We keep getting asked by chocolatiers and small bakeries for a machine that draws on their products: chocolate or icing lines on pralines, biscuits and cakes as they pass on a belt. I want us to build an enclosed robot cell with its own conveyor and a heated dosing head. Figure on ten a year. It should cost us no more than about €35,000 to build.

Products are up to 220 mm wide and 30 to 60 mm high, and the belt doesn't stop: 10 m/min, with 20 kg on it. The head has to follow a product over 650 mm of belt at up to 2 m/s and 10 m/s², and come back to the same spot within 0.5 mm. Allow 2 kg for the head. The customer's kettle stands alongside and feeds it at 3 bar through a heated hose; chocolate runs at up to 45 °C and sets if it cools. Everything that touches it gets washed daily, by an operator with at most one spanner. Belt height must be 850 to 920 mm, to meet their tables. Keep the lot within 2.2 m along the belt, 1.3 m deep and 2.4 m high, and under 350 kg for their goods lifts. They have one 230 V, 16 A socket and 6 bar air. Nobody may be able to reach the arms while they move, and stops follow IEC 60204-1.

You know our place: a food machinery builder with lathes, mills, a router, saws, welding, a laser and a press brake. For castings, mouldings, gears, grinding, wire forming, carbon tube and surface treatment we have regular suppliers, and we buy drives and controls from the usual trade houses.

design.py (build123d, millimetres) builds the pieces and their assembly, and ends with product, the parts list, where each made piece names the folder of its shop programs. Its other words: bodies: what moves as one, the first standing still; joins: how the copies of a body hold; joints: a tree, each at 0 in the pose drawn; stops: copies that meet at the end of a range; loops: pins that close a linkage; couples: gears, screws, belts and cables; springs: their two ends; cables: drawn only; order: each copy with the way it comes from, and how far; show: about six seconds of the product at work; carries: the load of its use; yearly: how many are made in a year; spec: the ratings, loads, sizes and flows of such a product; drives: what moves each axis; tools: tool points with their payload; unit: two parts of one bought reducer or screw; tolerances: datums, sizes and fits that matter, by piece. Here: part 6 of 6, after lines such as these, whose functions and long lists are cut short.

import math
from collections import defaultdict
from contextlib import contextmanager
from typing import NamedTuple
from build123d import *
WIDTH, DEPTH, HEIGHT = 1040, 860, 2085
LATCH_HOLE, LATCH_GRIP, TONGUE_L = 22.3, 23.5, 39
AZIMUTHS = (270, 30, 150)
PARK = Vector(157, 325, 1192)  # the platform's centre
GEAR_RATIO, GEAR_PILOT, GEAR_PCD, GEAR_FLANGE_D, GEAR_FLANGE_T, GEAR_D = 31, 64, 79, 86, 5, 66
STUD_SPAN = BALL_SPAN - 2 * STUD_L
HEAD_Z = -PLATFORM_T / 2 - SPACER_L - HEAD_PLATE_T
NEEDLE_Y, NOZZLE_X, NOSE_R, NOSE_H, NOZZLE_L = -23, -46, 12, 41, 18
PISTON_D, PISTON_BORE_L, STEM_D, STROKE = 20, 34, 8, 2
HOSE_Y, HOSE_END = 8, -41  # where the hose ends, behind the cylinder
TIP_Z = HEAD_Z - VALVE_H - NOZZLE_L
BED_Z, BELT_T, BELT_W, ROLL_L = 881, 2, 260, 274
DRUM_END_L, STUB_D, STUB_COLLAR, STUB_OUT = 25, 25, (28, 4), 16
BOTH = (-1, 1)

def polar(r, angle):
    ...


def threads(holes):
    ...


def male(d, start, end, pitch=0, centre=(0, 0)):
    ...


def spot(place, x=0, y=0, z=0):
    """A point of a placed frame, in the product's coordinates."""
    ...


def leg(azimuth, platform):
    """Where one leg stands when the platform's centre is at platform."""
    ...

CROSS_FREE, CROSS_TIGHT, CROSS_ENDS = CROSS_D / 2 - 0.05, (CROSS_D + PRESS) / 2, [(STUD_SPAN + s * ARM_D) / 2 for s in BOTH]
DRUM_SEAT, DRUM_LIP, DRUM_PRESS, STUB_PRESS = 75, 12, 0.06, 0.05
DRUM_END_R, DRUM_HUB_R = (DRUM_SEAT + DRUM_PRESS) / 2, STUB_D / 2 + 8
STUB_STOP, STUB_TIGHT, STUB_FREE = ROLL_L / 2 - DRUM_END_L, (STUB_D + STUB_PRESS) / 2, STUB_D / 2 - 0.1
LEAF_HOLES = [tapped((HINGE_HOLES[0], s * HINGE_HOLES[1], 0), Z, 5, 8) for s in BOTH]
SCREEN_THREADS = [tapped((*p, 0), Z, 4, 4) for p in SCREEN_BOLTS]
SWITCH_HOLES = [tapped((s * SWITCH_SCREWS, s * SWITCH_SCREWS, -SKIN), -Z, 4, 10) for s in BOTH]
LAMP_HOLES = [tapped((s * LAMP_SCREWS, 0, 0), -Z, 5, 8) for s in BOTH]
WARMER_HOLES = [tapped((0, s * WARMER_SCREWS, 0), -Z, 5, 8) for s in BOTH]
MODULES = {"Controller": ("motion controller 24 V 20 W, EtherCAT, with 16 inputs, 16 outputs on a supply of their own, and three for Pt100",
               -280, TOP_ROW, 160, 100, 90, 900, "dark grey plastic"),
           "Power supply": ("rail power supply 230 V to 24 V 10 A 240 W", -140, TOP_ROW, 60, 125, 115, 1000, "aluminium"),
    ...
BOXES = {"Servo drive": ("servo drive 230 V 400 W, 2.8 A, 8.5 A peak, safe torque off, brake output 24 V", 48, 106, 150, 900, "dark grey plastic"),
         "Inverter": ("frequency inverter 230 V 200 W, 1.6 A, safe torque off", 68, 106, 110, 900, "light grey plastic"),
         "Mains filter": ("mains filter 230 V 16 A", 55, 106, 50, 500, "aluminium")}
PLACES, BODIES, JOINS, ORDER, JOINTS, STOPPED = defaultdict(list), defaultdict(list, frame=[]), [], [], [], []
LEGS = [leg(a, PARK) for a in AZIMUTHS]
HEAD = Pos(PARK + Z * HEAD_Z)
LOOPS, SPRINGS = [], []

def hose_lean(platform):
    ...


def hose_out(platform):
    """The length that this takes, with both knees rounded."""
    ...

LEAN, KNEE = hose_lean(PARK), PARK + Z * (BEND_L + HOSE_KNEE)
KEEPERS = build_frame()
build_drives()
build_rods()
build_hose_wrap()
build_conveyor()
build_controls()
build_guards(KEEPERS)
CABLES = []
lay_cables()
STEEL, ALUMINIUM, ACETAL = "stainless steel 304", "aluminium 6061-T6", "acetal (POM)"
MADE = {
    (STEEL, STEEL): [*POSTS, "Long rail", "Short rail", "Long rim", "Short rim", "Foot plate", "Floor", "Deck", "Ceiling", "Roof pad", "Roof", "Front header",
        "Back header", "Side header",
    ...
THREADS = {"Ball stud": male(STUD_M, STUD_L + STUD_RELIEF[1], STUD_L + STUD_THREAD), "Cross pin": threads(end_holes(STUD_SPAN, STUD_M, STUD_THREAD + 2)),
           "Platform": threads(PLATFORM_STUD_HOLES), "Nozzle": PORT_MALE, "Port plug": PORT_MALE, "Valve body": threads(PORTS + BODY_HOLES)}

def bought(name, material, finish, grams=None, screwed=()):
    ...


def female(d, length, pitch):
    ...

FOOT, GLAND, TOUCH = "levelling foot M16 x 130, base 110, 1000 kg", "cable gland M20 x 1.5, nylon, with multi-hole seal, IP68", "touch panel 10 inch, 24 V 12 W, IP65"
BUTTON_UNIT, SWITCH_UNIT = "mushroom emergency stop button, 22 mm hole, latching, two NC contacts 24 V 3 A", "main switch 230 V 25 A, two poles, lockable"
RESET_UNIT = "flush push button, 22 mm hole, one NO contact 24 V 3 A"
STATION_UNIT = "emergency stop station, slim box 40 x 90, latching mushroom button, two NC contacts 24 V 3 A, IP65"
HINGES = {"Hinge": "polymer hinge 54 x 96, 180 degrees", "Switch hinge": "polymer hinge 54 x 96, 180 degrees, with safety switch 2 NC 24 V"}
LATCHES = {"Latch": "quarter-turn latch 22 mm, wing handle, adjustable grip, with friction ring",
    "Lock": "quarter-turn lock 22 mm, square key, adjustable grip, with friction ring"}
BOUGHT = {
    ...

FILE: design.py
    "Duct": bought("slotted wiring duct 50 x 60", "PVC", "grey plastic"),
    "Air regulator": bought("air filter regulator G1/4, 6 bar, with dump valve 3/2 24 V 3 W, pressure switch and exhaust silencer", "aluminium", "grey plastic", 650),
    "Stop station": bought(STATION_UNIT, "PC V0", "yellow plastic", 90), "Station button": bought(STATION_UNIT, "PA6", "red plastic", 28),
    **{piece: bought(name + ", with rail clip", "PC V0", finish, grams) for piece, (name, *_, grams, finish) in MODULES.items()},
    **{piece: bought(name, "PC V0", finish, grams) for piece, (name, *_, grams, finish) in BOXES.items()},
    "Main switch": bought(SWITCH_UNIT, "PA6 V0", "grey plastic", 130, threads(SWITCH_HOLES)), "Main switch knob": bought(SWITCH_UNIT, "PA6 V0", "red plastic", 40),
    "Lamp": bought("LED machine lamp 24 V 8 W, IP67", "aluminium", "aluminium", 250, threads(LAMP_HOLES)),
    "Cell heater": bought("fan heater 230 V 400 W with thermostat and thermal fuse", "aluminium", "grey paint", 700, threads(WARMER_HOLES)),
    "Screen case": bought(TOUCH, "PC-ABS V0", "black plastic", 1000, threads(SCREEN_THREADS)), "Screen glass": bought(TOUCH, "glass", "#e4e6e8 plastic", 85),
    "Stop button": bought(BUTTON_UNIT, "PA6", "red plastic", 28, male(22, 0, -13, 1.5)),
    "Stop button nut": bought(BUTTON_UNIT, "PA6", "grey plastic", screwed=female(22, 6, 1.5)),
    "Reset button": bought(RESET_UNIT, "PA6", "blue plastic", 25, male(22, 0, -13, 1.5)),
    "Reset button nut": bought(RESET_UNIT, "PA6", "grey plastic", screwed=female(22, 6, 1.5)),
    "Stop contacts": bought(BUTTON_UNIT, "PA6", "grey plastic", 28),
    **{f"{kind} post leaf": bought(name, "PA6-GF30", "black plastic") for kind, name in HINGES.items()},
    **{f"{kind} door leaf": bought(name, "PA6-GF30", "black plastic", screwed=threads(LEAF_HOLES)) for kind, name in HINGES.items()},
    **{f"{kind} {part}": bought(name, *rest) for kind, name in LATCHES.items() for part, *rest in (
        ("housing", "PA6-GF30", "black plastic", None, male(22, 0, 0.1 - LATCH_GRIP, 1.5)), ("spindle", "zinc", "black plastic"),
        ("nut", STEEL, STEEL, None, female(22, 5, 1.5)), ("tongue", STEEL, STEEL))}}


def hose_swing(platform):
    """How the hose leans over from its parked way, about x and then about y, and where that leaves the take-up."""
    to = hose_lean(platform)
    turn = math.degrees(math.atan2(LEAN.Y, LEAN.Z) - math.asin(to.Y / math.hypot(LEAN.Y, LEAN.Z)))
    return {"hose.turn": turn, "hose.lean": math.degrees(math.atan2(LEAN.X, LEAN.rotate(Axis.X, turn).Z) - math.atan2(to.X, to.Z)),
        "take-up": (hose_out(PARK) - hose_out(platform)) / 2}


def move(x, y, tip, seconds, **more):
    platform = Vector(x - NOZZLE_X, y - NEEDLE_Y, BED_Z + BELT_T + tip - TIP_Z)
    return {"move": {**{f"shoulder {k + 1}": leg(a, platform).angle - LEGS[k].angle for k, a in enumerate(AZIMUTHS)}, **hose_swing(platform), **more},
        "seconds": seconds}


STAR = [polar(100, 90 + 144 * k) for k in range(6)]
product = {
    "name": "Delta drawing cell",
    "yearly": 10,
    "pieces": {**{piece: {"folder": piece.lower().replace(" ", "_"), "material": material, "finish": finish, **({"threads": THREADS[piece]} if piece in THREADS else {})}
                  for (material, finish), pieces in MADE.items() for piece in pieces}, **BOUGHT},
    "bodies": BODIES,
    "joins": JOINS,
    "joints": JOINTS,
    "stops": STOPPED,
    "loops": LOOPS,
    "springs": SPRINGS,
    "couples": [*[{"follows": f"rotor {n}", "drive": f"shoulder {n}", "ratio": GEAR_RATIO, "between": [f"Gearhead input-{n}", f"Gearhead output-{n}"],
        "unit": True} for n in (1, 2, 3)],
                {"follows": "idler", "drive": "belt", "between": ["Idler-1", "Drum shell-1"], "belt": "Belt-1"}],
    # The shoulders' peak is the gearhead's limit, which the drives keep to. The balls are free to 48 degrees sideways.
    "drives": [*[{"joint": f"shoulder {n}", "by": [f"Servo stator-{n}", f"Servo rotor-{n}"], "rated": 37, "peak": 64, "speed": 580, "brake": True} for n in (1, 2, 3)],
               {"joint": "belt", "by": ["Worm gearbox-1", "Worm sleeve-1"], "rated": 12, "peak": 18, "speed": 280},
               {"joint": "needle", "by": ["Cylinder-1", "Needle-1"], "rated": 150, "peak": 150, "speed": 100}],
    "tools": [{"on": "Nozzle-1", "at": list(PARK + Vector(NOZZLE_X, NEEDLE_Y, TIP_Z)), "payload_kg": 2}],
    "carries": [{"on": ["Slider bed-1"], "newtons": 200}],
    # Press fits alone drive the drum and hold the cross pins, so their seats are finish-turned to IT7 about the sizes as drawn.
    "tolerances": {
        "Drum shell": {"features": [{"at": [DRUM_SEAT / 2, 0, s * (ROLL_L - DRUM_LIP) / 2], "size": "JS7"} for s in BOTH]},
        "Drum end": {"features": [{"at": [DRUM_END_R, 0, -DRUM_LIP / 2], "size": "js7"}, {"at": [STUB_D / 2, 0, -DRUM_END_L / 2], "size": "JS7"}]},
        **{stub: {"features": [{"at": [STUB_TIGHT, 0, STUB_STOP + DRUM_END_L / 2], "size": "js7"}]} for stub in ("Drum stub", "Drive stub")},
        "Cross pin": {"features": [{"at": [CROSS_TIGHT, 0, STUD_SPAN / 2], "size": "js7"}]}},
    # Supply rails
    #   Earth: inlet, stud on the backplate, and from there the terminals for motors and heater, the stud on the floor, and both base doors.
    #   230 V 16 A: inlet, main switch, terminals, breakers and filter; from there the 24 V supply, the cell heater (1.8 A, by the heater relay) and the contactors.
    #   230 V 10 A, through both contactors in series: the three servo drives (2.8 A, 8.5 A peak each) and the inverter (1.6 A).
    #   24 V 10 A: controller 0.9 A, safety relay and contactor coils 0.6 A, brakes 3 x 0.3 A, screen 0.5 A, head heater 2.1 A, hose 1.7 A, lamp 0.4 A, sensors 0.2 A.
    #   24 V through two instant contacts of the safety relay: the dump valve 0.13 A, and the controller's first group of outputs, with the solenoid valve, 0.1 A.
    #   Air 6 bar: regulator and dump valve outside the right wall, gland, blue tube up the back left post to the solenoid valve; the second tube takes its exhaust out.
    # Each servo and its brake: its drive, by a black cable (4 x 0.75 and 2 x 0.5 mm2) up the back right post; its encoder: the same drive, by the green cable.
    # Head heater, in series with its cut-out: the heater relay, by one orange lead, which also takes its Pt100 to the controller. Probe: the controller, by the other.
    # Solenoid valve: a controller output, by the grey lead. Heated hose: the heater relay, and its Pt100: the controller, by a grey cable from the header.
    # The heaters stay on at a stop, so that the product doesn't set. The field cables take 54 of the strip's 60 ways.
    # Both stop buttons and both hinge switches: two channels into the safety relay, for a stop of category 1 (IEC 60204-1). At once it breaks the valves' 24 V,
    # so that the air is dumped and the spring shuts the needle, and tells the controller, which stops the head on its path at 10 m/s2, in 0.2 s at most.
    # After 0.3 s its delayed contacts take the torque off the drives and drop both contactors, and the brakes close on arms that stand still.
    # The reset button, in the stop button's cable, lets them start again. Pressure switch: a controller input.
    "cables": CABLES,
    "order": ORDER,
    "show": [move(*STAR[0], 30, 1.2, belt=200), {"move": {"needle": STROKE}, "seconds": 0.2}, *[move(*p, 30, 0.45) for p in STAR[1:]],
        {"move": {"needle": 0}, "seconds": 0.2},
             move(-410, -20, 80, 0.7), move(0, -20, 80, 0.45), move(350, -20, 80, 0.45, belt=280),
             {"move": {**{f"shoulder {n}": 0 for n in (1, 2, 3)}, "hose.turn": 0, "hose.lean": 0, "take-up": 0, "belt": 460}, "seconds": 1}],
    "spec": {"size": [1960, None, HEIGHT], "grams": 285000,
             "volts": 230, "watts": 2200, "hot": {"Cartridge heater-1": 45, "Cell heater-1": 60},
             "flows": [{"of": "chocolate", "bar": 3, "in": list(spot(HEAD, 0, HOSE_Y, HOSE_END - 3)), "out": list(spot(HEAD, NOZZLE_X, NEEDLE_Y, 1 + TIP_Z - HEAD_Z)),
                 "open": {"needle": STROKE}, "shut": {"needle": 0}, "bore": 1.5}]},
}
